Hello,

We supply control cabinets for pumps, fans and heaters. We need our own three-pole magnetic contactor, so that a 230 V control circuit can start and stop a load on a 400 V, 50 Hz network. It must carry 40 A in motor duty (AC-3), with one auxiliary make contact for 6 A. We expect to sell 100,000 a year and want a works cost of about 12 euros.

Cabinets are crowded. Please stay within 100 mm along the cables, 65 mm across them and 115 mm out from the panel, rail included, and under 650 g. It must fit a 35 x 7.5 mm hat rail to EN 60715, and come off it with a screwdriver. It must also fit our older panels, drilled for two M4 screws on a diagonal, 50 mm apart along the cables and 40 mm across.

Main wires are 2.5 to 10 mm², tightened with 2 Nm. Control wires are 0.75 to 2.5 mm². They must withstand pulls of 90 N and 50 N. All terminals should be finger-safe from the front (IP20).

IEC 60947-4-1 applies. The coil must pull in at 85% of its voltage and stand 110%, in cabinet air of 40 °C. Behind a 50 A gG fuse it must fail safely at 3 kA; we accept replacing it afterwards. Electricians test circuits by pressing the contactor in by hand, with no more than 40 N, and they should be able to change the coil on site with a screwdriver.

A clip-on contact block for the front and an overload relay for the load end will follow. They will be designed to suit, so leave them something to hold.

We are a switchgear works. Our moulds can have side slides but no unscrewing cores, and assembly is by hand, so every loose fastener costs us.

Regards,
Purchasing, cabinet division

**Design reasoning**

**What the cabinet asks of the switch**

Three loads set the design. The poles carry 40 A continuously and, for AC-3 duty, must prove that they can make 400 A and break 320 A. The magnet must close every spring at 85% of 230 V, which is 195.5 V. Each main terminal takes 2 Nm, which on an M5 screw gives about 2 / (0.2 x 0.005) = 2,000 N of clamping force. Below, x runs along the cables, y across them and z out from the panel.

**Fitting the magnet and poles into 65 mm**

1. *Poles in front of the magnet.* The coil is 37 mm across and three poles take 3 x 14.3 = 43 mm. Side by side they need 80 mm before any outer walls, against 65 mm allowed. Stacked, with the auxiliary contact beside the third pole, they fit in 56 mm. The carrier's deck separates the contacts from the magnet.

2. *Two breaks a pole.* A single moving arm would need a flexible 40 A braid, with two more joints to make by hand. A straight bridge needs none and opens two gaps. The stroke is 6 mm: 4 mm of gap at each break, then 2 mm that compresses the contact spring and allows for wear.

3. *Pole pitch of 14.3 mm.* A terminal box is 11.2 mm wide outside. Its chamber is 11.5 mm, and the barrier takes the remaining 2.8 mm. The barriers run out through the terminal shields as fins, to lengthen the path between poles. Ribs on the carrier stand 7 mm above its deck, so they still overlap the barriers after 6 mm of travel.

**Closing 34 N of springs with alternating current**

4. *Spring forces.* With a shear modulus of 80 GPa, the return springs give 2 x 0.24 N/mm x 10 mm = 5 N at rest. Each contact spring gives 1.25 N/mm x 6.5 mm = 8 N when shut. All springs together give about 25 N where the contacts land and 34 N shut. That leaves 6 N under the 40 N hand limit for friction and the springs' tolerance.

5. *E-shaped laminated core and armature.* Both are 18 mm stacks of 0.5 mm electrical steel. At 3,100 turns the 14 x 18 mm centre leg carries 230 / (4.44 x 50 x 3,100 x 0.000252) = 1.33 T over its gross section. The outer poles meet. The centre leg keeps a 0.2 mm gap, so that remanence cannot hold the armature.

6. *Shading rings.* Single-phase pull falls to zero twice a cycle. A copper ring round two thirds of the face of each outer pole of the core delays part of the flux and keeps the magnet from chattering. The rings are staked under a dovetail, below the pole faces. A rubber pad under the core takes the blow.

**Carrying and breaking 40 A**

7. *Solid silver only where contacts touch.* The cost aim decides this. Twelve tips of 5 x 5.5 x 1.2 mm use under 4 g of silver tin oxide. The fixed straps are brass with a thin silver plating, 7.6 x 2.5 mm at the neck: 40 / 19 = 2.1 A/mm². The bridges are copper, because their plain neck is only 6 x 2 mm: 3.3 A/mm².

8. *A steel U in front of each fixed tip* draws the arc off the tips and cools it. Gas leaves toward the ends. Closed sleeves round the carrier's pole towers and plugs under the cover keep it from the front.

**Clamping 10 mm² in an 11.5 mm chamber**

9. *Box clamps.* An M5 screw straight through the strap leaves (11.5 - 5) / 2 = 3.25 mm beside it, and a solid 10 mm² wire is 3.6 mm thick. So the wire lies under the screw, in a steel box that the strap runs through. The box's ends overlap in the roof, which gives 2.4 mm of steel, three pitches of thread. The box stands in a pocket that takes the wire's pull. A washer riveted loosely to the screw lifts with it and keeps it captive.

**Holding the rail and opening for a new coil**

10. *A separate sliding latch.* An arm moulded into the base's end wall has about 17 mm of length between the rail and the relay's pocket. At 2 mm thick and 2.5 mm of travel its strain is 1.5 x 2 x 2.5 / 17² = 2.6%, too much for glass-filled nylon in repeated use. The separate latch moves 2.5 mm against a coil spring. Its 15° nose presses the rail's lip to the base.

11. *Two screws hold the halves together.* They form their own thread in plain cored holes, so no mould needs an unscrewing core. They stand where a driver passes the fins and shields, and removing them frees the coil. Cover and shields snap on.

12. *Add-ons.* The cover has undercut guides and the carrier a forked head with a T-slot, for the contact block. A pocket on the base's load end takes the relay's hook.

**Making 100,000 a year**

- Base, bobbin and latch: injection-moulded PA6-GF30 V0. Housing and carrier: PBT-GF30 V0. Cover and shields: unfilled PA6 V0 for their snaps. Tall walls have 0.5° of draft, with slides where a channel or window crosses the pull.
- Core and armature: stamped, stacked, riveted and ground at the poles.
- Straps, bridges, coil strips, arc plates, retainer, rings and washers: stamped. Bends have inside radii of at least half the thickness.
- Terminal boxes: blanked, wrapped, tapped and case-hardened. Their screws are cold-headed and rolled.
- Tips: pressed, sintered and resistance-welded, so that straps and bridges stay hard.
- Springs: cold-coiled. Pad and label: die-cut.
- Bought: M3 screws with captive washers, housing screws, rivets for both stacks and silver contact rivets.

**Order of assembly**

1. Rivet the stacks, stake the rings and grind the poles. Weld the tips and set the contact rivets.
2. Put latch, latch spring, pad and core into the base.
3. Fit the strips to the bobbin, wind, tape and solder it, and run in its three terminal screws. Lay it in and stand the return springs on it.
4. Load the carrier with bridges and springs, and hang the armature on its retainer.
5. Drop the terminal boxes, with screws and washers already riveted in, into the housing and slide the carrier in from below.
6. Push the fixed contacts in from the ends. Add the auxiliary screws, arc plates, shields and cover.
7. Lower the housing, drive two screws, test and label.

**Check against the brief**

- Size: met. About 87 x 56 mm, and 98 mm deep; on the rail it stands 100 mm out from the panel. The limits are 100, 65 and 115 mm.
- Mass: met, 570 g against 650 g.
- Rail and M4 screws: met. The recess is 35.3 mm wide, and both slots are 4.5 mm wide and cover the 50 x 40 mm pattern. The screws lie under the contact block, so they are driven with housing and coil lifted off.
- Screwdriver removal: met. The latch draws back 2.5 mm and its nose reaches 1.7 mm into the recess; its spring gives 18 N at full travel.
- Hand operation: to be tested. The springs take 34 N, with friction on top, and the head ends 5 mm below the tops of the cover's guides, in a gap 13 mm wide that a fingertip must enter. If it can't, the carrier's head must be made taller.
- Coil change: met with a screwdriver. The wires are undone first, then two screws.
- Add-ons: met, with guides, head and pocket provided.
- 40 A AC-3, the 6 A contact and 40 °C air, to IEC 60947-4-1: to be tested. I estimate 10 W of loss in all.
- Pull-in at 85%: to be tested. I estimate 32 N of pull where the contacts land, against 25 N of springs.
- 110% voltage: heating to be tested.
- Wire sizes, 2 Nm and wire pulls: the main clamp opens 5 mm. Beside the M3 screws 2 mm is free, and a solid 2.5 mm² wire is 1.8 mm thick. Strength is to be tested.
- IP20: met from the front. The pole and auxiliary terminals are covered. The coil's screws lean out to be reached past the shields; left open, they would let a finger touch 230 V. So the housing carries a leaning guard over each. The shields can't do it, as both are the same piece and the coil's screws sit differently at each end. The driver holes are 6.4 x 7.4 mm. The test finger is 12 mm thick, and its tip, rounded to a 4 mm radius, enters them by 4 - √(4² - 3.7²) = 2.5 mm. The screw heads lie 9.2 - 3.7 = 5.5 mm below the guards' faces, and still 3.7 mm with a 2.5 mm² wire clamped. The holes over the pole screws are 7.8 mm wide: the tip enters 3.1 mm, and the heads of open clamps lie 5.5 mm down. The auxiliary screws lie deeper, under smaller holes.
- 3 kA: to be tested. I expect the bridges to lift from about 3.1 kA peak, and the tips may then weld. The brief accepts replacement.
- Insulation is laid out for 400 V only; creepage and clearances have yet to be worked out against the standard. A 660 V version would need longer paths between poles.
- 12 euros: not costed; materials, moulding and hand assembly must be priced before release. Small silver tips, brass straps, snapped covers and only two housing screws serve it.

design.py (build123d, millimetres) builds the pieces and their assembly, and ends with product, the parts list, where each made piece names the folder of its shop programs. Its other words: bodies: what moves as one, the first standing still; joins: how the copies of a body hold; joints: a tree, each at 0 in the pose drawn; after: joints that move first; stops: copies that meet at the end of a range; followers: pushed along until they touch; springs: their two ends; order: each copy with the way it comes from, and how far; show: about six seconds of the product at work; stands: false if it is held, hung or bolted down; mounted: what a wall, door or bench holds; set: formed after fitting; in_place: wound, tied or threaded where it sits; limbs: a latch, tab or flap that bends as part of its piece; yearly: how many are made in a year; spec: the ratings, loads, sizes and flows of such a product; tools: tool points with their payload; harnesses: wires and cables with their ends, holds and runs, cut to length. Part 1 of 2:

FILE: design.py
"""Three-pole AC contactor, 40 A, with one auxiliary make contact for 6 A. The supply end is -x, the load end +x; the magnet stands on the z axis."""
from math import cos, radians, sin, tan

from build123d import *


DRAFT = 0.5
WALL = 2
ENDS = (1, -1)
STROKE, WIPE = 6, 2  # travel of the carrier, and the part of it after the contacts touch

# Base. DIN foot for hat rail EN 60715, 35 x 7.5
RAIL_X, RAIL_Z, RAIL_SLOT, RAIL_GRIP = 17.65, 5, (1.1, 1.5), 1.7  # the hooks' slot widens from its root to its mouth
HEEL_BEVEL = (3.5, 1)  # lets the base tilt 11 degrees off the rail
BASE_X, BASE_Y, BASE_FLOOR, BASE_RIM = 19.2, 25.3, 7.4, 37.5
NOSE_X, NOSE_Y, JOINT_Z = 34, 13.3, 44.5  # the narrow ends, and where the housing sits on them
FOOT_X, FOOT_Z, FOOT_SLOT, FIX_X, FIX_Y = 29.3, 9.8, 4.5, 25, 20  # two M4 panel screws on a diagonal
GROOVE_X, GROOVE_Y, GROOVE_Z = (9.5, 14.7), 20.4, 28.8
ROOM_X, ROOM_Y, BAY_X = 17.3, 19, 7.5  # room for the coil
LUG_X, LUG_Y, LUG_Z = 43.5, -1.1, (35, 52)
SCREW_X, SCREW_Y = 40.9, {1: -5.6, -1: 8.7}  # off the lugs' middle, so that head and driver pass fins and shields
RELAY_Y, RELAY_Z = (2, 8.6), (22, 30)
HOOK_Y = (3, 10)

# Rail latch
LATCH_TRAVEL, LATCH_X, LATCH_Y = 2.5, 38.3, 7.5
LATCH_Z, LATCH_WING, PLAY = (0.4, 5.2), 2.2, 0.2
LATCH_WEB, LATCH_KEEL, LATCH_SPRING_X, LATCH_STOP_X, ARM_ROOT_X = 4.9, 3, 21, 25, 33
LATCH_WEDGE = (3.75, 4.3)  # the nose rises 15 degrees and presses the rail's lip to the base
CHANNEL_Z = (LATCH_WING - PLAY / 2, LATCH_Z[1] + PLAY / 2)

# Magnet
STACK, LEG, POLE_X, YOKE, REMANENCE_GAP = 18, 14, (17.5, 26), 7.5, 0.2  # the gap stays open at the centre leg
CORE_Z, POLE_Z, ARMATURE_Z = 10.8, 30, 57.5
HAUNCH, BORE_CHAMFER = 2.5, 1  # at the root of the armature's centre leg, and at the bobbin's mouth, which clears it
PAD_T, PAD_SQUEEZE, HEEL_X = 3, 0.6, (13, 15.5)  # the core stands on two heels, so that the pad presses it up with about 70 N
RIVET_D, RIVET_HEAD = 2, (3.5, 1.2)
RIVETS_CORE, RIVETS_ARMATURE = [(3, 13.8), (22.8, 14)], [(22.5, 54), (21.8, 41)]  # where they leave the flux its way
RING_T, RING_X, RING_Z, RING_PLAY, DOVETAIL = 1.5, 21.4, 28, 0.1, 0.3  # shading rings, staked round two thirds of each outer pole
RETAINER_T, RETAINER_R, RETAINER_W, RETAINER_Z = 0.5, 2, 6, 54
RETAINER_Y, RETAINER_ANGLES = (5.5, 11.75, 12.7), (8, 38)  # its bow, its hooks and its ends
CHEEK_Y = (STACK / 2 + PLAY, STACK / 2 + PLAY + WALL)

# Coil, 230 V 50 Hz; it pulls in from 85% of that
TUBE, FLANGE_T, BUILD, TAPE_T = (LEG + 2.8, STACK + 2.8), 1.3, 7.8, 0.3
SPOOL_Z, SHELF_Z = CORE_Z + YOKE, (39, 41.5)
POCKET_X, POCKET_Y, POCKET_HALF, POCKET_Z = 38.7, 18.3, 3.5, (49.5, 51)
BAND_Z, ENTRY_Z = 47, (42.2, 46.2)
POCKETS = [(-1, -1), (-1, 1), (1, 1)]  # A1, and A2 at both ends
SMALL_T, TAG_W, TAG_X, PEG_X, PEG_D = 1.5, 6.7, 12.5, 16.5, 2
TAG_SEAT, TAG_TILT, TAG_RISE, TAG_PAD = (31.5, 47), 35, 65, (6.5, 5)  # the screws lean out to clear the shields
LINK_Y = (21.3, 24.3)
LEAD_Y, LEAD_SLOT, LEAD_X = 11.1, 1.4, (-8.5, -14.8)  # slots in the upper flange; start and finish of the winding
RETURN_Y = 16.6

# Housing and poles
NEAR_Y, FAR_Y, SEAM_Z, SEAM_STEP, TOP_Z = -25.6, 30.4, 80, 0.1, 87.8
MID_Y, PITCH, AUX_Y = -1.3, 14.3, 25
POLES = [MID_Y + i * PITCH for i in (-1, 0, 1)]
INNER_Y = (-22.9, 28.3)
DECK_X, DECK_Z, SEAT_Z, AUX_SEAT_Z = 34.5, 60, 62, 69
BODY_X, AUX_X, SIDE_X, FIN_X, FIN_Z = 20.3, 25.1, 39.3, 38.5, (61.5, 84.3)
NOTCH_X, NOTCH_Z, WINDOW_X, WINDOW_Z = 22.5, 85.3, 6.3, 52.5
CHAMBER, AUX_CHAMBER = 5.75, 3.5  # half widths
GUARD, GUARD_X, GUARD_HOLE = (7.7, 9.2), 41.3, (33.3, 39.4)  # guards over the coil's screws: faces above the screw's seat, outer edge, driver hole
TERMINAL_X, AUX_TERMINAL_X = 27.3, 21.2
BULKHEAD, AUX_BULKHEAD, AUX_SHAFT_X = (18.2, 21), (14, 16.2), 11.3

# Arc chambers
SHAFT_HALF, THROAT_HALF, ARC_ROOM_X, END_WALL_X = 6, 4.75, (6.2, 13.7), 14.9
RIB_T, RIB_Z = 1.3, DECK_Z + STROKE + 1  # the carrier's ribs lap the barriers over the whole stroke
LEDGE_Z, SLEEVE_Z, HOOK_WELL_Z, BAR_Z, PLUG_Z = 68.5, 77, 76.6, 80, 84.8

# Contacts
STRAP_T, STRAP_X, STRAP_HALF = 2.5, (5.9, 33.7), (3.8, 5.5)
STRAP_BARB_X = 33  # the outer barbs stand back from the barriers' ends, for creepage between the poles
AUX_STRAP_X, AUX_STRAP_HALF = (5.6, 24.8), (2.4, 3.35)
TIP, TIP_X, STUD_H, STUD_X = (5, 5.5, 1.2), 8.5, 1, 8
BRIDGE_T, BRIDGE_X, BRIDGE_HALF, AUX_BRIDGE_X, AUX_BRIDGE_HALF = 2, 11.2, (3, 4), 10.2, (1.5, 2.1)
BRIDGE_PEG, AUX_BRIDGE_PEG, AUX_BRIDGE_T = (3, 1), (1.5, 0.5), 1
BARB, BARB_L = 0.35, 1.5  # saw teeth that bite into the housing
BRIDGE_Z = SEAT_Z + STRAP_T + 2 * TIP[2] + STROKE - WIPE
AUX_BRIDGE_Z = AUX_SEAT_Z + SMALL_T + 2 * STUD_H + STROKE - WIPE
ARC_T, ARC_X, ARC_HALF, ARC_H, ARC_APRON = 0.8, (6.35, 13.6), 5.85, 16, (3.8, 1.5)

# Main terminals: an M5 box clamp for 2.5 to 10 mm2, tightened with 2 Nm, and open as delivered
BOX_T, BOX_R, BOX_L, BOX_HALF, BOX_H = 1.2, 0.6, 8, 4.4, 9.75  # half width and height inside
BOX_Z, CLAMP_OPEN = SEAT_Z - BOX_T - 0.15, 5
CLAMP_D, CLAMP_PITCH, CLAMP_L, CLAMP_HEAD, CLAMP_SLOT = 5, 0.8, 10, (7.5, 3), (1.2, 1.3)
WASHER, SPIGOT_D, SPIGOT_FLARE = (8, 8.4, 1.5), 2.5, 0.6  # the washer swivels on the screw's spigot and lifts with it

# Control terminals: M3 screws with a captive roof-shaped washer, for 0.75 to 2.5 mm2
SMALL_WASHER, WASHER_ANGLE, WASHER_R, NECK = (6.2, 0.8, 2.75), 10, 3, (2.65, 1.2)  # side, thickness, hole

# Carrier
TOWER_X, TOWER_HALF, AUX_TOWER_HALF, TOWER_Z, HEAD_Z = 4.5, 5.55, 3.1, 86, 97.8
HEAD_SLOT_X, FLAG_X, FLAG_Y, FLAG_Z = 2.8, 2, (10.1, 13.1), 95

# Coil springs: wire, outer diameter, active coils, free length, fitted length. Together they give 5 N at rest, 25 N where the contacts land and 34 N shut, 8 N on each pole
RETURN_SPRING = (0.45, 6.2, 9, 26, ARMATURE_Z - SHELF_Z[1])
CONTACT_SPRING = (0.5, 5, 5.5, 14.5, 10)
AUX_SPRING = (0.3, 3, 7, 8.5, 6.5)
LATCH_SPRING = (0.6, 4, 9, 13, 10.5)

# Cover and terminal shields
COVER_Z, RIM_Z, GUIDE_Z = 89.5, 92, (94.7, 97)
COVER_X, COVER_Y, COVER_AUX_X, HOLE_D, AUX_HOLE_D = 35.3, (-25.2, 20.7), 26.8, 7.8, 7.2
GUIDE_X, GUIDES = (6.5, 16), ((-1, 4.5, 8.8), (1, 7, 10.3))  # end, and how far stem and cap reach from the middle
SNAP_X, SNAP_HALF, SNAP_WINDOW, CATCH_Z, COLLAR_Z = 15.8, 1.9, 2.4, BAR_Z - 0.15, 84.5
AUX_SKIRT_Z, AUX_TOOTH = (67, 73.5, 78.2), 1.3
SHIELD_X, TOE_X, SHIELD_HALF, SHIELD_Z, WIRE_SLOT, WIRE_Z = (34.6, 36.7), 38, 19.9, (57.2, 60.3), 6.4, 73
CLIP_X, CLIP_Z = 28, (75, 80.5)
LABEL, LABEL_AT = (33, 25, 0.1), (-1.5, 68.5)


def lean(height):
    return height * tan(radians(DRAFT))


def about(middle, half):
    return middle - half, middle + half


def times(sign, sizes):
    return tuple(sign * v for v in sizes)


def wedge(x, y, z, draft=(1, 1), along=2, r=0):
    """A drafted box. Its section holds at the first value of the axis 'along', and narrows toward the second (widens, where draft is -1)."""
    spans, axes = [x, y, z], [Vector(1, 0, 0), Vector(0, 1, 0), Vector(0, 0, 1)]
    (start, end), axis = spans.pop(along), axes.pop(along)
    pull = axis * (1 if end > start else -1)
    wide, high = (abs(b - a) for a, b in spans)
    u, v = (d * lean(abs(end - start)) for d in draft)
    middle = axis * start + axes[0] * sum(spans[0]) / 2 + axes[1] * sum(spans[1]) / 2
    plane = Plane(middle - axes[0] * wide / 2 - axes[0].cross(pull) * high / 2, axes[0], axes[0].cross(pull))
    solid = Solid.make_wedge(wide, abs(end - start), high, u, v, wide - u, high - v, plane)
    return solid.fillet(r, solid.edges().filter_by(Axis((0, 0, 0), axis), tolerance=2)) if r else solid


def box(*sizes, **form):
    add(wedge(*sizes, **form))


def cut(*sizes, **form):
    add(wedge(*sizes, **form), mode=Mode.SUBTRACT)


def prism(plane, corners, span, taper=0, mode=Mode.ADD):
    """Extrudes an outline over a span of the axis that is square to its plane. A corner's third value is its radius."""
    way = sum(plane.z_dir)
    turn = sum(a[0] * b[1] - a[1] * b[0] for a, b in zip(corners, corners[1:] + corners[:1]))
    with BuildSketch(plane.offset(way * span[0]), mode=Mode.PRIVATE) as outline:
        with BuildLine():
            Polyline([c[:2] for c in corners][::1 if turn > 0 else -1], close=True)
        make_face()
        for u, v, radius in (c for c in corners if len(c) == 3):
            fillet(outline.vertices().sort_by_distance((u, v, 0))[0], radius)
    extrude(outline.sketch, abs(span[1] - span[0]), dir=plane.z_dir * way * (span[1] - span[0]), taper=taper, mode=mode)


def pin(x, y, z, d, mode=Mode.ADD):
    """A drafted boss or cored hole, d across at z[0]."""
    add(Solid.make_cone(d / 2, d / 2 - lean(abs(z[1] - z[0])), abs(z[1] - z[0]), Plane((x, y, z[0]), z_dir=(0, 0, z[1] - z[0]))), mode=mode)


def both_x(half):
    return [*half, *((-c[0], *c[1:]) for c in reversed(half))]


def both_y(half):
    return [*half, *((c[0], -c[1], *c[2:]) for c in reversed(half))]


def formed(plane, middle_line, t, r, width):
    """A bent strip of thickness t and inside radius r, centred on the plane."""
    with BuildSketch(plane, mode=Mode.PRIVATE) as section:
        with BuildLine():
            FilletPolyline(middle_line, radius=r + t / 2)
        trace(line_width=t)
    extrude(section.sketch, width / 2, both=True)


def lug(sign, z, floor, draft):
    """A cored screw lug, from the joint face z[0]."""
    y = times(sign, (lean(JOINT_Z) - NOSE_Y, LUG_Y))
    box(times(sign, (NOSE_X - 4, LUG_X)), y, z, draft=(draft, draft), r=2)
    cut(times(sign, (NOSE_X - 5, SCREW_X - 3)), (min(y) + 1.6, max(y) - 1.6), (z[0], floor))
    cut(times(sign, (SCREW_X - 4, LUG_X - 1.6)), (min(y) + 1.6, SCREW_Y[sign] - 3), (z[0], floor))


def base_groove(sign, side):
    """A groove in a long wall, with the bevels on the edge and the lower corner of the panel beside it."""
    x, y = GROOVE_X[0], BASE_Y
    with BuildPart() as groove:
        box(times(sign, GROOVE_X), times(side, (GROOVE_Y, y + 1)), (RAIL_Z, GROOVE_Z))
        prism(Plane.XY, [(sign * u, side * v) for u, v in ((x + 1, y - 2.3), (x + 1, y + 0.7), (x - 2, y + 0.7))], (RAIL_Z, GROOVE_Z), DRAFT)
        prism(Plane.XZ, [(sign * u, z) for u, z in ((x - 2, RAIL_Z), (x + 1, RAIL_Z), (x + 1, RAIL_Z + 3))], times(side, (GROOVE_Y + 0.1, y + 0.5)))
    return groove.part


def barb_window(side):
    return wedge((LATCH_STOP_X - LATCH_TRAVEL - 2.8, LATCH_STOP_X), times(side, (LATCH_Y, LATCH_Y + 1.3)), (CHANNEL_Z[0] - PLAY, BASE_FLOOR), draft=(0, -1))


def make_base():
    with BuildPart() as base:
        box(about(0, BASE_X), about(0, BASE_Y - lean(RAIL_Z)), (RAIL_Z, BASE_RIM))
        box(about(0, BASE_X - 0.5), about(0, GROOVE_Y), (BASE_RIM, SHELF_Z[0]))
        box(about(0, NOSE_X), about(0, NOSE_Y), (0, JOINT_Z), draft=(-1, 1))
        for s in ENDS:
            foot = [(RAIL_X, BASE_Y), (FOOT_X, BASE_Y, 1), (FOOT_X, FIX_Y - FOOT_SLOT / 2), (NOSE_X - 0.2, NOSE_Y - 0.4), (RAIL_X, NOSE_Y - 0.4)]
            for side in ENDS:
                long = [(RAIL_X, BASE_Y), (NOSE_X - 0.2, BASE_Y, 1), *foot[3:]]
                prism(Plane.XY, [(s * c[0], side * c[1], *c[2:]) for c in (long if (s, side) == (-1, 1) else foot)], (0, FOOT_Z), DRAFT)
                box(times(s, (ROOM_X, BODY_X)), times(side, (16.3, 21.5)), (FOOT_Z - 1, SHELF_Z[0]))  # pilaster
                add(base_groove(s, side), mode=Mode.SUBTRACT)
                # the feet and the ends are cored from below
                cut(times(s, (RAIL_X + WALL, NOSE_X - 4)), times(side, (LATCH_Y + 2.8, 16)), (0, BASE_FLOOR - WALL))
                cut(times(s, (RAIL_X + WALL, FOOT_X - WALL)), times(side, (NOSE_Y + 0.5, BASE_Y - WALL if s == side else 16)), (0, FOOT_Z - WALL))
            lug(s, (JOINT_Z, LUG_Z[0]), LUG_Z[0] + WALL, -1)
            pin(s * SCREW_X, SCREW_Y[s], (JOINT_Z, LUG_Z[0]), 2.5, Mode.SUBTRACT)
        for side in ENDS:  # seam over the grooves
            cut(about(0, BASE_X + 1), times(side, (BASE_Y - lean(GROOVE_Z) - SEAM_STEP, BASE_Y + 1)), (GROOVE_Z, BASE_RIM), draft=(-1, -1))
        prism(Plane.XZ, [(HEEL_BEVEL[0] - NOSE_X, 0), (-HEEL_BEVEL[0] - NOSE_X, 0), (-HEEL_BEVEL[0] - NOSE_X, 2 * HEEL_BEVEL[1])], about(0, BASE_Y + 1), mode=Mode.SUBTRACT)
        # slots for M4 panel screws: open at the load end, closed at the supply end
        cut((FIX_X - 4.5, NOSE_X + 5), about(-FIX_Y, FOOT_SLOT / 2), (0, FOOT_Z), draft=(-1, -1), r=2.2)
        cut((-FIX_X - 6, -FIX_X + FOOT_SLOT / 2), about(FIX_Y, FOOT_SLOT / 2), (0, FOOT_Z), draft=(-1, -1), r=2.2)
        # pocket that an overload relay hooks into
        box((NOSE_X - 1, NOSE_X + 3.2), RELAY_Y, RELAY_Z)
        cut((NOSE_X + 0.4, NOSE_X + 2.2), (RELAY_Y[0] + 1, RELAY_Y[1] - 1), (RELAY_Z[1], RELAY_Z[0] + WALL))
        # rooms for the magnet and the coil, and ribs that hold the core
        cut(about(0, NOSE_X - 1.7), about(0, NOSE_Y - 2.3), (JOINT_Z, BASE_FLOOR))
        cut(about(0, ROOM_X), about(0, ROOM_Y), (JOINT_Z, BASE_FLOOR))
        cut(about(0, BAY_X), about(0, BASE_Y - 2.1), (SHELF_Z[0], BASE_FLOOR))
        for side in ENDS:
            cut(about(0, ROOM_X - 0.3), times(side, (GROOVE_Y + 0.1, BASE_Y - 2.1)), (SHELF_Z[0], GROOVE_Z + WALL))
            for s in ENDS:
                box(times(s, (18.2, 19.7)), times(side, (CHEEK_Y[0], NOSE_Y - 2)), (BASE_FLOOR, SPOOL_Z))
        # rail recess and its fixed hooks, each under a window
        cut(about(0, RAIL_X), about(0, BASE_Y + 1), (RAIL_Z, -1), draft=(-1, -1))
        cut((-NOSE_X + WALL, -RAIL_X - WALL), about(0, LATCH_Y + 0.8), (0, BASE_FLOOR - WALL))
        for side in ENDS:
            hook = [(-RAIL_X - 1, 0), (-RAIL_X, 0), (RAIL_GRIP - RAIL_X, 2), (RAIL_GRIP - RAIL_X, RAIL_Z - RAIL_SLOT[1]), (-RAIL_X, RAIL_Z - RAIL_SLOT[0]), (-RAIL_X - 1, RAIL_Z - RAIL_SLOT[0])]
            prism(Plane.XZ, hook, times(side, HOOK_Y))
            cut((-RAIL_X, RAIL_GRIP - RAIL_X + 0.3), times(side, about(sum(HOOK_Y) / 2, 3.7)), (RAIL_Z, BASE_FLOOR), draft=(-1, -1))
        # channel of the latch, whose lips reach to the rail, with windows for its barbs and its spring
        cut((RAIL_X - 0.1, NOSE_X + 1), about(0, LATCH_Y + PLAY), CHANNEL_Z, along=0, draft=(-1, -1))
        cut((RAIL_X - 0.1, NOSE_X + 1), about(0, LATCH_KEEL + PLAY), (0, LATCH_WING), draft=(0, 0))
        for side in ENDS:
            add(barb_window(side), mode=Mode.SUBTRACT)
        cut((LATCH_SPRING_X - 1, LATCH_SPRING_X + LATCH_SPRING[4]), about(0, LATCH_SPRING[1] / 2 + PLAY), (CHANNEL_Z[1], BASE_FLOOR), draft=(0, -1))
    return base.part


def make_latch():
    low, top = LATCH_Z
    barb = LATCH_STOP_X - LATCH_TRAVEL
    with BuildPart() as latch:
        # the nose goes behind the rail's lip; its ramp lets the lip push it aside
        nose = [(RAIL_X - RAIL_GRIP, LATCH_WEDGE[0]), (RAIL_X - RAIL_GRIP, 3.3), (RAIL_X + 0.2, 1.2), (NOSE_X + 1, 1.2), (NOSE_X + 1, top), (RAIL_X + 0.3, top), (RAIL_X + 0.3, LATCH_WEDGE[1])]
        prism(Plane.XZ, nose, about(0, LATCH_Y))
        for side in ENDS:
            cut((barb - 3.6, NOSE_X + 1), times(side, (LATCH_WEB, LATCH_Y)), (low, top), draft=(0, 0))
        for side in ENDS:  # its body rides on the base's lips, its keel between them
            cut((0, NOSE_X + 1), times(side, (LATCH_KEEL, LATCH_Y)), (low, LATCH_WING), draft=(0, 0))
        # wings, slit into two arms whose barbs stop it in the base
        wing = [(NOSE_X + 1, -LATCH_Y), (barb, -LATCH_Y), (barb, -LATCH_Y - 0.9), (barb - 0.5, -LATCH_Y - 0.9), (barb - 2.5, -LATCH_Y + 0.2), (barb - 2.5, -LATCH_Y + 1.2), (ARM_ROOT_X, -LATCH_Y + 1.2), (ARM_ROOT_X, -LATCH_WEB + 0.5)]
        prism(Plane.XY, both_y(wing), (LATCH_WING, top))
        prism(Plane.XY, both_y([(NOSE_X + lean(LATCH_WING), -LATCH_Y), (LATCH_X, -LATCH_Y, 2.5)]), (low, top))
        cut((NOSE_X - 0.5, LATCH_X - 1.9), about(0, 4), (top, low), r=0.8)  # screwdriver loop
        cut((LATCH_SPRING_X, LATCH_SPRING_X + LATCH_SPRING[4] + 0.8), about(0, LATCH_SPRING[1] / 2 + PLAY), (top - LATCH_SPRING[1] / 2, top), draft=(0, -1))
    return latch.part


def e_stack(back, face, centre, corner, rivets):
    """An E of laminations, from the back of its yoke to its pole faces."""
    way = 1 if face > back else -1
    inside = back + way * YOKE
    half = [(POLE_X[1] - corner, back), (POLE_X[1], back + way * corner), (POLE_X[1], face), (POLE_X[0], face), (POLE_X[0], inside), (LEG / 2, inside), (LEG / 2, centre)]
    prism(Plane.XZ, both_x(half), about(0, STACK / 2))
    with BuildSketch(Plane.XZ, mode=Mode.PRIVATE) as holes:
        with Locations([(s * x, z) for x, z in rivets for s in ENDS]):
            Circle(RIVET_D / 2 + 0.05)
    extrude(holes.sketch, STACK, both=True, mode=Mode.SUBTRACT)


def make_core(stock=0):
    with BuildPart() as core:
        e_stack(CORE_Z, POLE_Z + stock, POLE_Z - REMANENCE_GAP + stock, 1.5, RIVETS_CORE)
        for s in ENDS:
            # the ring lies in a slot and on a ledge, round a dovetail
            top = RING_Z + RING_T
            prism(Plane.XZ, [(s * POLE_X[1], RING_Z - 3), (s * (POLE_X[1] + RING_T), RING_Z - 1.5), (s * (POLE_X[1] + RING_T), RING_Z), (s * POLE_X[1], RING_Z)], about(0, STACK / 2))
            cut(times(s, (RING_X - RING_T - 2 * RING_PLAY, RING_X)), about(0, STACK), (RING_Z, POLE_Z + 1), draft=(0, 0))
            for x, inward in ((RING_X, DOVETAIL), (POLE_X[1], -DOVETAIL)):
                prism(Plane.XZ, [(s * x, top), (s * x, RING_Z), (s * (x + inward), RING_Z)], about(0, STACK), mode=Mode.SUBTRACT)
            box(times(s, HEEL_X), about(0, STACK / 2), (BASE_FLOOR + PAD_T - PAD_SQUEEZE, CORE_Z), draft=(0, 0))
    return core.part


def make_armature(stock=0):
    with BuildPart() as armature:
        e_stack(ARMATURE_Z, POLE_Z + STROKE - stock, POLE_Z + STROKE - stock, 2.5, RIVETS_ARMATURE)
        # haunches lead the flux round the retainer's slot, whose floor is level with the carrier's sills
        prism(Plane.XZ, both_x([(LEG / 2, ARMATURE_Z - YOKE - HAUNCH), (LEG / 2 + HAUNCH, ARMATURE_Z - YOKE)]), about(0, STACK / 2))
        cut(about(0, RETAINER_W / 2 + PLAY), about(0, STACK), (SILL_Z, RETAINER_Z), draft=(0, 0))
    return armature.part


RING_EYE = (POLE_X[1] - RING_X + 2 * RING_PLAY, STACK + 2 * RING_PLAY)


def make_shading_ring(staked=True):
    with BuildPart() as ring:
        with BuildSketch():
            RectangleRounded(RING_EYE[0] + 2 * RING_T, RING_EYE[1] + 2 * RING_T, 1)
            Rectangle(*RING_EYE, mode=Mode.SUBTRACT)
        extrude(amount=RING_T)
        for s in ENDS if staked else ():  # a groove, struck along each long bar, spreads it under the dovetail
            x = RING_EYE[0] / 2
            prism(Plane.XZ, [(s * x, 0), (s * x, RING_T), (s * (x - RING_PLAY), RING_T), (s * (x - RING_PLAY - DOVETAIL), 0)], about(0, RING_EYE[1] / 2))
            cut(about(s * (x + RING_T / 2), RING_T / 4), about(0, RING_EYE[1] / 2), (RING_T - 2 * RING_PLAY - DOVETAIL, RING_T), draft=(0, 0))
    return ring.part


PAD, PAD_R = (63.6, STACK - 0.5), 1  # squeezed under the core, between the base's ribs


def make_pad():
    with BuildPart() as pad:
        with BuildSketch():
            RectangleRounded(*PAD, PAD_R)
        extrude(amount=PAD_T)
    return pad.part


def retainer_drop(y):
    return (y - RETAINER_Y[0]) * tan(radians(RETAINER_ANGLES[0]))


SILL_Z = RETAINER_Z - RETAINER_T - retainer_drop(CHEEK_Y[1])


def make_retainer():
    bow, hook, end = RETAINER_Y
    with BuildPart() as retainer:
        line = [(end, -retainer_drop(hook) - (end - hook) * tan(radians(RETAINER_ANGLES[1]))), (hook, -retainer_drop(hook)), (bow, 0)]
        formed(Plane.YZ, both_x(line), RETAINER_T, RETAINER_R, RETAINER_W)
    return retainer.part


def tag_line():
    """The middle line of a coil terminal: along the shelf, up, and down its leaning pad."""
    tilt, z = radians(TAG_TILT), SHELF_Z[1] + SMALL_T / 2
    x0, z0 = TAG_SEAT[0] - SMALL_T / 2 * sin(tilt), TAG_SEAT[1] - SMALL_T / 2 * cos(tilt)
    top, end = ((x0 + d * cos(tilt), z0 - d * sin(tilt)) for d in (-TAG_PAD[0], TAG_PAD[1]))
    return [(TAG_X, z), (top[0] - (top[1] - z) / tan(radians(TAG_RISE)), z), top, end]


TAG_PLACE = Pos(TAG_SEAT[0], 0, TAG_SEAT[1]) * Rot(0, TAG_TILT, 0)
COLLAR_H = 1.3


def tapped_collar(place):
    """An extruded M3 collar under a strip whose top face is at the place."""
    with Locations(place):
        Cylinder((3 + SMALL_T) / 2, SMALL_T + COLLAR_H, align=(Align.CENTER, Align.CENTER, Align.MAX))
        Hole(3 / 2, SMALL_T + COLLAR_H)


def make_coil_terminal():
    with BuildPart() as terminal:
        formed(Plane.XZ, tag_line(), SMALL_T, SMALL_T, TAG_W)
        tapped_collar(TAG_PLACE)
        with Locations((PEG_X, 0, SHELF_Z[1] + SMALL_T)):
            Hole(PEG_D / 2, SMALL_T)
    return terminal.part


LINK = [(TAG_X + 3, LINK_Y[1] - POCKET_Y), (TAG_X + 6, TAG_W / 2), (TAG_X, 0), (TAG_X - 3, LINK_Y[0] - POCKET_Y)]


def make_coil_link():
    with BuildPart() as link:
        add(make_coil_terminal())
        mirror(about=Plane.YZ)
        # the bar that joins both A2 terminals passes outside the return spring
        prism(Plane.XY, both_x(LINK), (SHELF_Z[1], SHELF_Z[1] + SMALL_T))
    return link.part


def make_bobbin():
    low, top = SHELF_Z
    tilt, way = radians(TAG_TILT), SMALL_WASHER[0] / 2 + 0.1
    with BuildPart() as bobbin:
        box(about(0, POLE_X[0] - 0.7), about(0, ROOM_Y - 0.5), (SPOOL_Z, SPOOL_Z + FLANGE_T), r=9)
        box(about(0, TUBE[0] / 2), about(0, TUBE[1] / 2), (SPOOL_Z, low), draft=(0, 0), r=1.5)
        inner = NOSE_Y + 0.1
        shelf = [(BAY_X, -GROOVE_Y), (BAY_X, INNER_Y[0] + 0.1), (BODY_X, INNER_Y[0] + 0.1), (BODY_X, -inner), (ROOM_X - 0.3, -inner), (ROOM_X - 0.3, inner), (BODY_X, inner), (BODY_X, INNER_Y[1] - 0.6)]
        prism(Plane.XY, both_x(shelf), SHELF_Z)
        cut(about(0, LEG / 2 + PLAY), about(0, STACK / 2 + PLAY), (SPOOL_Z, top), draft=(-1, -1))
        chamfer(bobbin.faces().sort_by(Axis.Z)[-1].inner_wires()[0].edges().filter_by(Axis.Y), BORE_CHAMFER)
        for side in ENDS:  # tapered posts for the return springs; slots that keep the leads off the layers' ends
            add(Solid.make_cone(RETURN_SPRING[1] / 2 - RETURN_SPRING[0] - 0.15, 1.9, 7, Plane((0, side * RETURN_Y, top))))
            pin(0, side * RETURN_Y, (top + 7, top + 1), 2, Mode.SUBTRACT)
            cut((LEAD_X[0] + 1, -ROOM_X), about(side * LEAD_Y, LEAD_SLOT / 2), SHELF_Z, draft=(-1, -1))
        for s, side in POCKETS:
            y = side * POCKET_Y
            box(times(s, (BODY_X - 1, POCKET_X)), about(y, POCKET_HALF + 1.3), SHELF_Z, draft=(0, 0))
            box(times(s, (BODY_X + 0.4, POCKET_X)), about(y, POCKET_HALF + 1.3), (top, POCKET_Z[0]))
            cut(times(s, (BODY_X, POCKET_X - 2.3)), about(y, POCKET_HALF), (top, POCKET_Z[0]), draft=(-1, -1))
            box(times(s, (POCKET_X - 1.5, POCKET_X)), times(side, (POCKET_Y - 2.5, POCKET_Y + 8.5 if side > 0 else -NEAR_Y - 0.3)), (BAND_Z, POCKET_Z[1]))  # band
            cut(times(s, (POCKET_X + 1, POCKET_X - 1.1)), times(side, (POCKET_Y - POCKET_HALF, POCKET_Y + 6)), (low + 1.3, BAND_Z), along=0)
            # the wire entry lies beside the screw, and its sill slopes up to the pad
            pad = Pos(0, y) * Rot(0, 0, 90 - 90 * s) * TAG_PLACE
            entry = wedge(times(s, (POCKET_X - 0.5, POCKET_X - 2.5)), (y + side * 0.1, y + side * (POCKET_HALF - 0.1)), ENTRY_Z, along=0, r=1.5)
            add(entry & pad * wedge((0, 10), about(0, POCKET_HALF), (0, 10), draft=(0, 0)), mode=Mode.SUBTRACT)
            add(pad * wedge((0, way), about(0, way), (0, 10), draft=(0, 0)), mode=Mode.SUBTRACT)  # way for the screw and its washer
            # ledges under the leaning pad, and the peg that holds the strip
            under = [(s * (TAG_SEAT[0] - SMALL_T * sin(tilt) + d * cos(tilt)), TAG_SEAT[1] - SMALL_T * cos(tilt) - d * sin(tilt)) for d in (-3, TAG_PAD[1])]
            for edge in ENDS:
                prism(Plane.XZ, [*under, (under[1][0] + s * 0.1, top), (under[0][0] - s * 0.1, top)], (y + edge * 2.45, y + edge * (POCKET_HALF + 0.5)))
            add(Solid.make_cylinder(PEG_D / 2 + 0.05, SMALL_T + 0.8, Plane((s * PEG_X, y, top))))
    return bobbin.part


WINDING_Z = (SPOOL_Z + FLANGE_T, SHELF_Z[0])


def sleeve(inner, thickness, z):
    with BuildPart() as part:
        with BuildSketch(Plane.XY.offset(z[0])):
            for grown, mode in ((inner + thickness, Mode.ADD), (inner, Mode.SUBTRACT)):
                RectangleRounded(TUBE[0] + 2 * grown, TUBE[1] + 2 * grown, 1.5 + grown, mode=mode)
        extrude(amount=z[1] - z[0])
    return part.part


def make_winding():
    return sleeve(0, BUILD, WINDING_Z)


def make_coil_tape():
    return sleeve(BUILD, TAPE_T, (WINDING_Z[0] + 0.1, WINDING_Z[1] - 0.1))


def guard_outline():
    """A plate square to a coil screw, from the deck down to its outer edge."""
    (x, z), tilt = TAG_SEAT, radians(TAG_TILT)
    inner, outer = ([(x + (h - (DECK_Z - z) * cos(tilt)) / sin(tilt), DECK_Z), (GUARD_X, z + (h - (GUARD_X - x) * sin(tilt)) / cos(tilt))] for h in GUARD)
    return [*inner, *reversed(outer)]


def make_housing():
    shoulder = [(SIDE_X, 63), (SIDE_X - 0.2, 84), (COVER_X, TOP_Z)]
    notch = [(NOTCH_X, TOP_Z), (NOTCH_X - 0.1, NOTCH_Z)]
    with BuildPart() as housing:
        # side walls, with a draft both ways from the seam
        load = [(WINDOW_X, WINDOW_Z), (WINDOW_X + 0.2, BASE_RIM), (BASE_X, BASE_RIM), (23.3, 42), (23.5, 46.3), (SIDE_X - 1.2, 61), *shoulder]
        supply = [*reversed(shoulder[1:]), (SIDE_X, 57.5), (37.6, 57.3), (37.5, POCKET_Z[1] + PLAY), (32.7, POCKET_Z[1] + PLAY), (32.5, 38.5), (31.5, BASE_RIM), *load[1::-1]]
        prism(Plane.XZ, [*load, *((-x, z) for x, z in supply)], (NEAR_Y, INNER_Y[0] + 0.5))
        ear = [(BODY_X, BASE_RIM), (32.5, 46), (36, 49.7), (36, 51.7), (31, 57), (COVER_AUX_X, 62), (COVER_AUX_X - 0.2, 78), (AUX_X, 78), (AUX_X - 0.1, TOP_Z)]
        prism(Plane.XZ, both_x(ear), (INNER_Y[1] - 0.5, FAR_Y))
        for y, way in ((NEAR_Y, 1), (FAR_Y, -1)):
            face = [(y + way * (step + lean(abs(z - SEAM_Z))), z) for z, step in ((BASE_RIM, 0), (SEAM_Z, 0), (SEAM_Z, SEAM_STEP), (TOP_Z, SEAM_STEP))]
            prism(Plane.YZ, [*face, (y - way, TOP_Z), (y - way, BASE_RIM)], about(0, LUG_X), mode=Mode.SUBTRACT)
        # contact block: the barriers run out through the shields as fins
        fin = [(SHIELD_X[0], DECK_Z), (SHIELD_X[0], FIN_Z[0]), (FIN_X - 1, FIN_Z[0]), (FIN_X, FIN_Z[0] + 1.2), (FIN_X - 0.2, 82.5), (SHIELD_X[1], FIN_Z[1]), (SHIELD_X[0], FIN_Z[1]), (SHIELD_X[0], TOP_Z)]
        prism(Plane.XZ, both_x(fin), (INNER_Y[0], POLES[2]))
        prism(Plane.XZ, both_x([(SIDE_X - 2.6, DECK_Z), *shoulder]), (POLES[2], AUX_Y - AUX_CHAMBER))
        box(about(0, AUX_X), (AUX_Y - AUX_CHAMBER - 1, INNER_Y[1]), (DECK_Z, TOP_Z), draft=(1, 0))
        cut(about(0, LUG_X), INNER_Y, (DECK_Z, BASE_RIM), draft=(-1, -1))
        for y, depth in ((NEAR_Y, 2.6), (FAR_Y, 3)):
            cut(about(0, NOTCH_X), about(y, depth), (NOTCH_Z, TOP_Z), draft=(-1, -1))
        # skirt round the armature, and the screw lugs
        box(about(0, BODY_X), (INNER_Y[0] - 0.5, INNER_Y[1] + 0.5), (DECK_Z, SHELF_Z[1]), draft=(1, 0))
        cut(about(0, BODY_X + 1), about(0, NOSE_Y), (SHELF_Z[1], JOINT_Z), draft=(0, 0))
        box(about(0, DECK_X), about(0, NOSE_Y - 0.25), (DECK_Z, JOINT_Z))
        for s in ENDS:
            lug(s, (JOINT_Z, LUG_Z[1]), LUG_Z[1] - WALL, -1)
            pin(s * SCREW_X, SCREW_Y[s], (JOINT_Z, LUG_Z[1]), 3.4, Mode.SUBTRACT)
        cut(about(0, BODY_X - WALL), INNER_Y, (DECK_Z, SHELF_Z[1]), draft=(-1, -1))
        cut(about(0, DECK_X - 2.2), about(0, NOSE_Y - 2.3), (JOINT_Z, DECK_Z))
        cut(about(0, WINDOW_X + 0.2), (NEAR_Y, INNER_Y[0] + 1), (BASE_RIM, WINDOW_Z))
        for s, side in POCKETS:  # bears on the coil's strips
            cut(times(s, (ROOM_X, BODY_X + 1)), about(side * POCKET_Y, TAG_W / 2 + 0.5), (SHELF_Z[1], SHELF_Z[1] + SMALL_T + 0.1))
            # a guard keeps a finger off the coil's screw; its driver hole is cored from below
            prism(Plane.XZ, [(s * x, z) for x, z in guard_outline()], (side * (NOSE_Y - 0.8), INNER_Y[side > 0] + side * 0.5))
            cut(times(s, GUARD_HOLE), about(side * POCKET_Y, 3.2), (POCKET_Z[0], DECK_Z - 2), r=2.8)
        # terminal chambers and their floors
        for s in ENDS:
            for y in POLES:
                cut(times(s, (BULKHEAD[1], LUG_X)), (INNER_Y[0] if y == POLES[0] else y - CHAMBER, y + CHAMBER), (DECK_Z, TOP_Z), draft=(-1, -1))
            box(times(s, (BULKHEAD[0], DECK_X)), (INNER_Y[0] - 1, POLES[2] + CHAMBER + 1), (DECK_Z, SEAT_Z), draft=(0, 0))
            box(times(s, (BULKHEAD[0], DECK_X)), (INNER_Y[0] - 1, POLES[0] - CHAMBER), (SEAT_Z, SEAT_Z + 4))  # kerb for the first pole's barbs
            cut(times(s, (AUX_BULKHEAD[1], AUX_X + 3)), about(AUX_Y, AUX_CHAMBER), (AUX_SEAT_Z, TOP_Z), draft=(-1, -1))
            cut(times(s, (AUX_X, LUG_X)), (AUX_Y - AUX_CHAMBER, INNER_Y[1]), (DECK_Z, TOP_Z), draft=(0, -1))
            for x, z in (((AUX_SHAFT_X + WALL, BODY_X - WALL), AUX_SEAT_Z - 2.8), ((BODY_X, AUX_X - 1.2), AUX_SEAT_Z - 5.5)):
                cut(times(s, x), (AUX_Y - AUX_CHAMBER + 0.2, INNER_Y[1]), (DECK_Z, z))
            # catches of the shields
            cut(times(s, (CLIP_X - 2.2, CLIP_X + 0.15)), about(MID_Y, CHAMBER + 0.9), (CLIP_Z[0] - 0.5, TOP_Z), draft=(-1, -1))
        # inside each pole
        for s in ENDS:
            seat = about(s * TERMINAL_X, BOX_L / 2 + 0.15)
            box(about(s * TERMINAL_X, BOX_L / 2 + 1.4), (INNER_Y[0] - 0.5, POLES[2] + CHAMBER + 1), (DECK_Z, BOX_Z - 1.4))
            for y in POLES:
                cut(seat, about(y, CHAMBER), (BOX_Z, SEAT_Z), draft=(0, 0))  # the terminal box's pocket takes the wire's pull
                cut(times(s, ARC_ROOM_X), about(y, ARC_HALF + 0.1), (LEDGE_Z, TOP_Z), draft=(-1, -1))  # the arc plate stands on its ledges
                cut(times(s, (SNAP_X - 0.1, BULKHEAD[0])), about(y, CHAMBER), (HOOK_WELL_Z, TOP_Z), draft=(-1, -1))  # well, walled off from the arc
            for y in POLES[::2]:  # way for a blade that frees the cover's hook
                cut(times(s, (END_WALL_X, SNAP_X)), about(y, 0.9), (BAR_Z - 1, TOP_Z), draft=(0, -1))
            cut(times(s, (AUX_SHAFT_X - 0.3, AUX_BULKHEAD[0])), about(AUX_Y, AUX_CHAMBER), (AUX_SEAT_Z, TOP_Z), draft=(-1, -1))
            pin(s * AUX_TERMINAL_X, AUX_Y, (AUX_SEAT_Z, AUX_SEAT_Z - 4), 3.4, Mode.SUBTRACT)
            cut(times(s, (AUX_SHAFT_X - 1, AUX_X)), about(AUX_Y, 1.4), (AUX_SEAT_Z, AUX_SEAT_Z - 0.7))
            cut(times(s, (AUX_TERMINAL_X - 2.5, AUX_X + 1)), about(AUX_Y, 2.45), (AUX_SEAT_Z, AUX_SEAT_Z - COLLAR_H - PLAY))
            add(housing_gates(s), mode=Mode.SUBTRACT)
        add(housing_shafts(), mode=Mode.SUBTRACT)
    return housing.part


def housing_shafts():
    """What is cored from below in the poles: the carrier's ways, the rooms where arc gas cools on its way to the ends, and the gates that grip the auxiliary contacts."""
    aux_way = about(0, TOWER_X + 0.4), about(AUX_Y, AUX_TOWER_HALF + 0.6)
    rooms = [wedge(about(0, AUX_SHAFT_X), about(AUX_Y, 2.8), (DECK_Z, TOP_Z)), wedge(*aux_way, (DECK_Z, TOP_Z)), wedge(*aux_way, (DECK_Z, BASE_RIM), draft=(-1, -1))]
    for y in POLES:
        rooms += [wedge(about(0, BULKHEAD[0]), about(y, SHAFT_HALF), (DECK_Z, RIB_Z + 0.3)), wedge(about(0, ARC_ROOM_X[1] + 0.15), about(y, THROAT_HALF), (DECK_Z, LEDGE_Z))]
        rooms += [wedge(times(s, (END_WALL_X, BULKHEAD[0])), about(y, SHAFT_HALF), (DECK_Z, HOOK_WELL_Z - 1.4)) for s in ENDS]
        # over the bridge each tower runs in a closed sleeve, which keeps the gas from the front; the middle way guides
        rooms += [wedge(about(0, ARC_ROOM_X[0] + 0.4), about(y, THROAT_HALF), (DECK_Z, SLEEVE_Z))]
        rooms += [wedge(about(0, TOWER_X + 0.4), about(y, SHAFT_HALF + (0 if y == MID_Y else 0.15)), (DECK_Z, TOP_Z))]
    for s in ENDS:
        x, top = times(s, (AUX_BULKHEAD[0] - 0.1, AUX_BULKHEAD[1] + 0.1)), AUX_SEAT_Z + SMALL_T
        rooms += [wedge(x, about(AUX_Y, AUX_STRAP_HALF[0] + 0.05), (DECK_Z, top), draft=(0, 0)), wedge(x, about(AUX_Y, 1.5 + PLAY), (top, top + 1.5), draft=(0, 0))]
    return rooms


def housing_gates(sign):
    """What is cored from one end: the gates that grip the fixed contacts, let their tips pass and vent the arc gas, and the catches of the cover."""
    x, top = times(sign, (BULKHEAD[0] - 0.3, LUG_X)), SEAT_Z + STRAP_T
    rooms = [wedge(x, about(y, half), z, draft=(0, 0)) for y in POLES for half, z in ((STRAP_HALF[0] + 0.05, (SEAT_Z, top)), (TIP[1] / 2 + PLAY, (top, top + 1.5)))]
    return rooms + [wedge(times(sign, (END_WALL_X, LUG_X)), about(y, SNAP_WINDOW), (HOOK_WELL_Z, BAR_Z), along=0, draft=(-1, -1)) for y in POLES[::2]]


def make_carrier():
    with BuildPart() as carrier:
        # one half, drafted from the middle plane
        box((0, BODY_X - WALL - 0.5), (INNER_Y[0] + 0.5, INNER_Y[1] - 0.5), (ARMATURE_Z, DECK_Z), along=0)
        box((0, BODY_X), about(0, STACK / 2 + 1.3), (ARMATURE_Z, DECK_Z), along=0)  # parts the poles from the armature
        box((0, WINDOW_X), (INNER_Y[0] + 0.5, INNER_Y[0] + 2), (SHELF_Z[1] + 3, ARMATURE_Z + 1), along=0)  # keeps a finger off the spring
        for side in ENDS:
            box((0, 6.5), times(side, CHEEK_Y), (ARMATURE_Z - YOKE, ARMATURE_Z + 1), along=0)
        box((0, TOWER_X), about(MID_Y, TOWER_HALF), (DECK_Z - 1, HEAD_Z), along=0)
        for y, half in ((POLES[0], TOWER_HALF), (POLES[2], TOWER_HALF), (AUX_Y, AUX_TOWER_HALF)):
            box((0, TOWER_X), about(y, half), (DECK_Z - 1, TOWER_Z), along=0)
        for y in POLES:  # ribs make a trough under each pole, and part it from the next
            for side in ENDS:
                box((0, BODY_X - WALL - 0.5), (y + side * (TOWER_HALF - RIB_T), y + side * TOWER_HALF), (DECK_Z - 1, RIB_Z), along=0)
        windows = [(y, BRIDGE_Z, BRIDGE_T, BRIDGE_HALF, CONTACT_SPRING) for y in POLES] + [(AUX_Y, AUX_BRIDGE_Z, AUX_BRIDGE_T, AUX_BRIDGE_HALF, AUX_SPRING)]
        for y, floor, t, (neck, wide), spring in windows:
            roof = floor + t + spring[4]
            cut((0, TOWER_X), about(y, neck + 0.15), (floor, roof), along=0, draft=(-1, -1))
            cut((0, TOWER_X), about(y, wide + 0.15), (floor + t + WIPE + 0.3, roof), along=0, draft=(-1, -1))
            cut((TOWER_X, 1), about(y, wide - 0.4), (DECK_Z + 1, floor - WALL), along=0)
        box((0, FLAG_X), FLAG_Y, (TOWER_Z - 1, FLAG_Z), along=0)  # position flag
        mirror(about=Plane.YZ)
        # forked head: its T-slot drives an add-on block
        cut((-TOWER_X, HEAD_SLOT_X), about(MID_Y, 2.4), (TOWER_Z + 1, HEAD_Z + 1), along=0)
        cut((-TOWER_X, HEAD_SLOT_X), about(MID_Y, 3.6), (TOWER_Z - 0.5, HEAD_Z - 2.5), along=0)
        cut((TOWER_X, HEAD_SLOT_X), about(MID_Y, TOWER_HALF + 1), (HEAD_Z - 1.5, HEAD_Z + 1), along=0)
        for side in ENDS:
            cut((TOWER_X, 0.5), about(MID_Y + side * TOWER_HALF, 0.9), (TOWER_Z + 2, HEAD_Z - 2), along=0)
        # pips for the springs, windows for the retainer
        for y, floor, t, _, spring in windows:
            pin(0, y, (floor + t + spring[4] + 0.1, floor + t + spring[4] - 1), spring[1] - 2 * spring[0] - 0.4)
        for side in ENDS:
            add(Solid.make_cone(RETURN_SPRING[1] / 2 - RETURN_SPRING[0] - 0.2, 0.8, 2.6, Plane((0, side * RETURN_Y, ARMATURE_Z + 0.1), z_dir=(0, 0, -1))))
        cut(about(0, RETAINER_W / 2 + PLAY), about(0, CHEEK_Y[1] + 0.5), (SILL_Z, RETAINER_Z + 0.3), draft=(0, 0))
    return carrier.part


def saw_tooth(at, edge, wall):
    return [(at - BARB_L, -edge), (at, -wall - BARB), (at, -edge)]


def tongue(start, half, gate, shoulder):
    """The narrow part of a fixed contact. One pair of barbs bites into its gate; a second pair, on the wide end, into the chamber's walls."""
    return [(start, -half[0], 0.8), *saw_tooth(gate - 1, half[0], half[0]), (shoulder, -half[0]), (shoulder, -half[1])]


STRAP = both_y([*tongue(STRAP_X[0], STRAP_HALF, BULKHEAD[1], TERMINAL_X + BOX_L / 2 + PLAY), (STRAP_BARB_X, -CHAMBER - BARB),
                (STRAP_BARB_X, -STRAP_HALF[1]), (STRAP_X[1], -STRAP_HALF[0])])
AUX_STRAP = both_y([*tongue(AUX_STRAP_X[0], AUX_STRAP_HALF, AUX_BULKHEAD[1] - 0.5, AUX_BULKHEAD[1]),
                    *saw_tooth(AUX_STRAP_X[1] - 2, AUX_STRAP_HALF[1], AUX_CHAMBER), (AUX_STRAP_X[1], -AUX_STRAP_HALF[1], 0.8)])
STUD_HOLE = 1.6


def make_fixed_contact():
    with BuildPart() as strap:
        prism(Plane.XY, STRAP, (0, STRAP_T))
    return strap.part


def make_aux_contact():
    with BuildPart() as strap:
        prism(Plane.XY, AUX_STRAP, (0, SMALL_T))
        tapped_collar(Pos(AUX_TERMINAL_X, 0, SMALL_T))
        with Locations((STUD_X, 0, SMALL_T)):
            Hole(STUD_HOLE / 2)
    return strap.part


def bridge_outline(length, half, end):
    """The neck lies in the carrier's window; the shoulders keep the bridge there."""
    neck = TOWER_X + PLAY
    return both_x(both_y([(neck, -half[0]), (neck, -half[1]), (neck + 1.5, -half[1]), (neck + 4, -end), (length, -end, 0.8)]))


BRIDGE = bridge_outline(BRIDGE_X, BRIDGE_HALF, BRIDGE_HALF[0])
AUX_BRIDGE = bridge_outline(AUX_BRIDGE_X, AUX_BRIDGE_HALF, AUX_BRIDGE_HALF[1])


def bridge(outline, t, peg, holes=()):
    with BuildPart() as part:
        prism(Plane.XY, outline, (0, t))
        # a half-sheared peg seats the spring
        Cylinder(peg[0] / 2, t + peg[1], align=(Align.CENTER, Align.CENTER, Align.MIN))
        Cylinder(peg[0] / 2, peg[1], align=(Align.CENTER, Align.CENTER, Align.MIN), mode=Mode.SUBTRACT)
        for x in holes:
            with Locations((x, 0, t)):
                Hole(STUD_HOLE / 2)
    return part.part


def make_bridge():
    return bridge(BRIDGE, BRIDGE_T, BRIDGE_PEG)


def make_aux_bridge():
    return bridge(AUX_BRIDGE, AUX_BRIDGE_T, AUX_BRIDGE_PEG, times(STUD_X, ENDS))


def make_tip():
    with BuildPart() as tip:
        with BuildSketch():
            RectangleRounded(*TIP[:2], 0.8)
        extrude(amount=TIP[2])
        chamfer(tip.edges().group_by(Axis.Z)[-1], 0.3)
    return tip.part


def make_contact_rivet(t=SMALL_T):  # as set
    with BuildPart() as rivet:
        with BuildSketch(Plane.XZ):
            with BuildLine():
                rim = Polyline((0, STUD_H), (0, -t - 0.45), (1.15, -t - 0.45), (1.15, -t), (STUD_HOLE / 2, -t), (STUD_HOLE / 2, 0), (1.5, 0), (1.5, STUD_H - 0.2))
                TangentArc(rim @ 0, rim @ 1, tangent=(1, 0))
            make_face()
        revolve()
    return rivet.part


def make_arc_plate():
    with BuildPart() as plate:
        y = ARC_HALF - ARC_T / 2
        formed(Plane.XY, both_y([(ARC_X[0], -y), (ARC_X[1] - ARC_T / 2, -y)]), ARC_T, ARC_T, ARC_H)
        box((ARC_X[1] - ARC_T, ARC_X[1]), about(0, ARC_APRON[0]), (-ARC_H / 2, -ARC_H / 2 - ARC_APRON[1]), draft=(0, 0))  # apron, toward the fixed tip
    return plate.part


def box_line():
    """The middle line of a terminal box, whose ends lap in the roof."""
    y, inner = BOX_HALF + BOX_T / 2, BOX_H + 1.5 * BOX_T
    outer = inner + BOX_T + 0.05
    return [(BOX_HALF - BOX_R, inner), (-y, inner), (-y, BOX_T / 2), (y, BOX_T / 2), (y, outer), (-BOX_HALF, outer)]


BOX_TOP = box_line()[-1][1] + BOX_T / 2


def make_terminal_box():
    with BuildPart() as cage:
        formed(Plane.YZ, box_line(), BOX_T, BOX_R, BOX_L)
        with Locations((0, 0, BOX_TOP)):
            Hole(CLAMP_D / 2, 3 * BOX_T)  # tapped through both layers
    return cage.part


def spigot(riveted):
    """Half the outline of the screw's spigot, flared into the washer or straight."""
    r, flare, t = SPIGOT_D / 2, SPIGOT_FLARE, WASHER[2]
    length = t + flare ** 2 / r + flare ** 3 / (3 * r ** 2)
    return [(0, -t), (r + flare, -t), (r, flare - t), (r, 0)] if riveted else [(0, -length), (r, -length), (r, 0)]

def make_terminal_screw(riveted=True):
    r, top = CLAMP_D / 2, CLAMP_L + CLAMP_HEAD[1]
    with BuildPart() as screw:
        with BuildSketch(Plane.XZ):
            Polygon(*spigot(riveted), (r, 0), (r, CLAMP_L - 1), (r - 0.325 * CLAMP_PITCH, CLAMP_L - 1), (r - 0.325 * CLAMP_PITCH, CLAMP_L),
                    (CLAMP_HEAD[0] / 2, CLAMP_L), (CLAMP_HEAD[0] / 2, top - 0.5), (CLAMP_HEAD[0] / 2 - 0.5, top), (0, top), align=None)
        revolve()
        cut(about(0, CLAMP_HEAD[0]), about(0, CLAMP_SLOT[0] / 2), (top - CLAMP_SLOT[1], top), draft=(0, 0))
    return screw.part


def make_washer():
    with BuildPart() as washer:
        with BuildSketch():
            RectangleRounded(*WASHER[:2], 0.8)
        extrude(amount=WASHER[2])
        with Locations((0, 0, WASHER[2])):
            CounterSinkHole(SPIGOT_D / 2 + 0.05, SPIGOT_D / 2 + SPIGOT_FLARE, counter_sink_angle=90)
    return washer.part


def washer_ridge():
    """Heights of a roof-shaped clamp washer: the corner of its middle line, and its top."""
    side, t, _ = SMALL_WASHER
    a = radians(WASHER_ANGLE)
    corner = t / 2 * cos(a) + side / 2 * tan(a)
    return corner, corner - (WASHER_R + t / 2) * (1 / cos(a) - 1) + t / 2


def make_small_washer():
    side, t, hole = SMALL_WASHER
    edge = t / 2 * cos(radians(WASHER_ANGLE))
    with BuildPart() as washer:
        formed(Plane.YZ, [(-side / 2, edge), (0, washer_ridge()[0]), (side / 2, edge)], t, WASHER_R, side)
        Hole(hole / 2)
    return washer.part
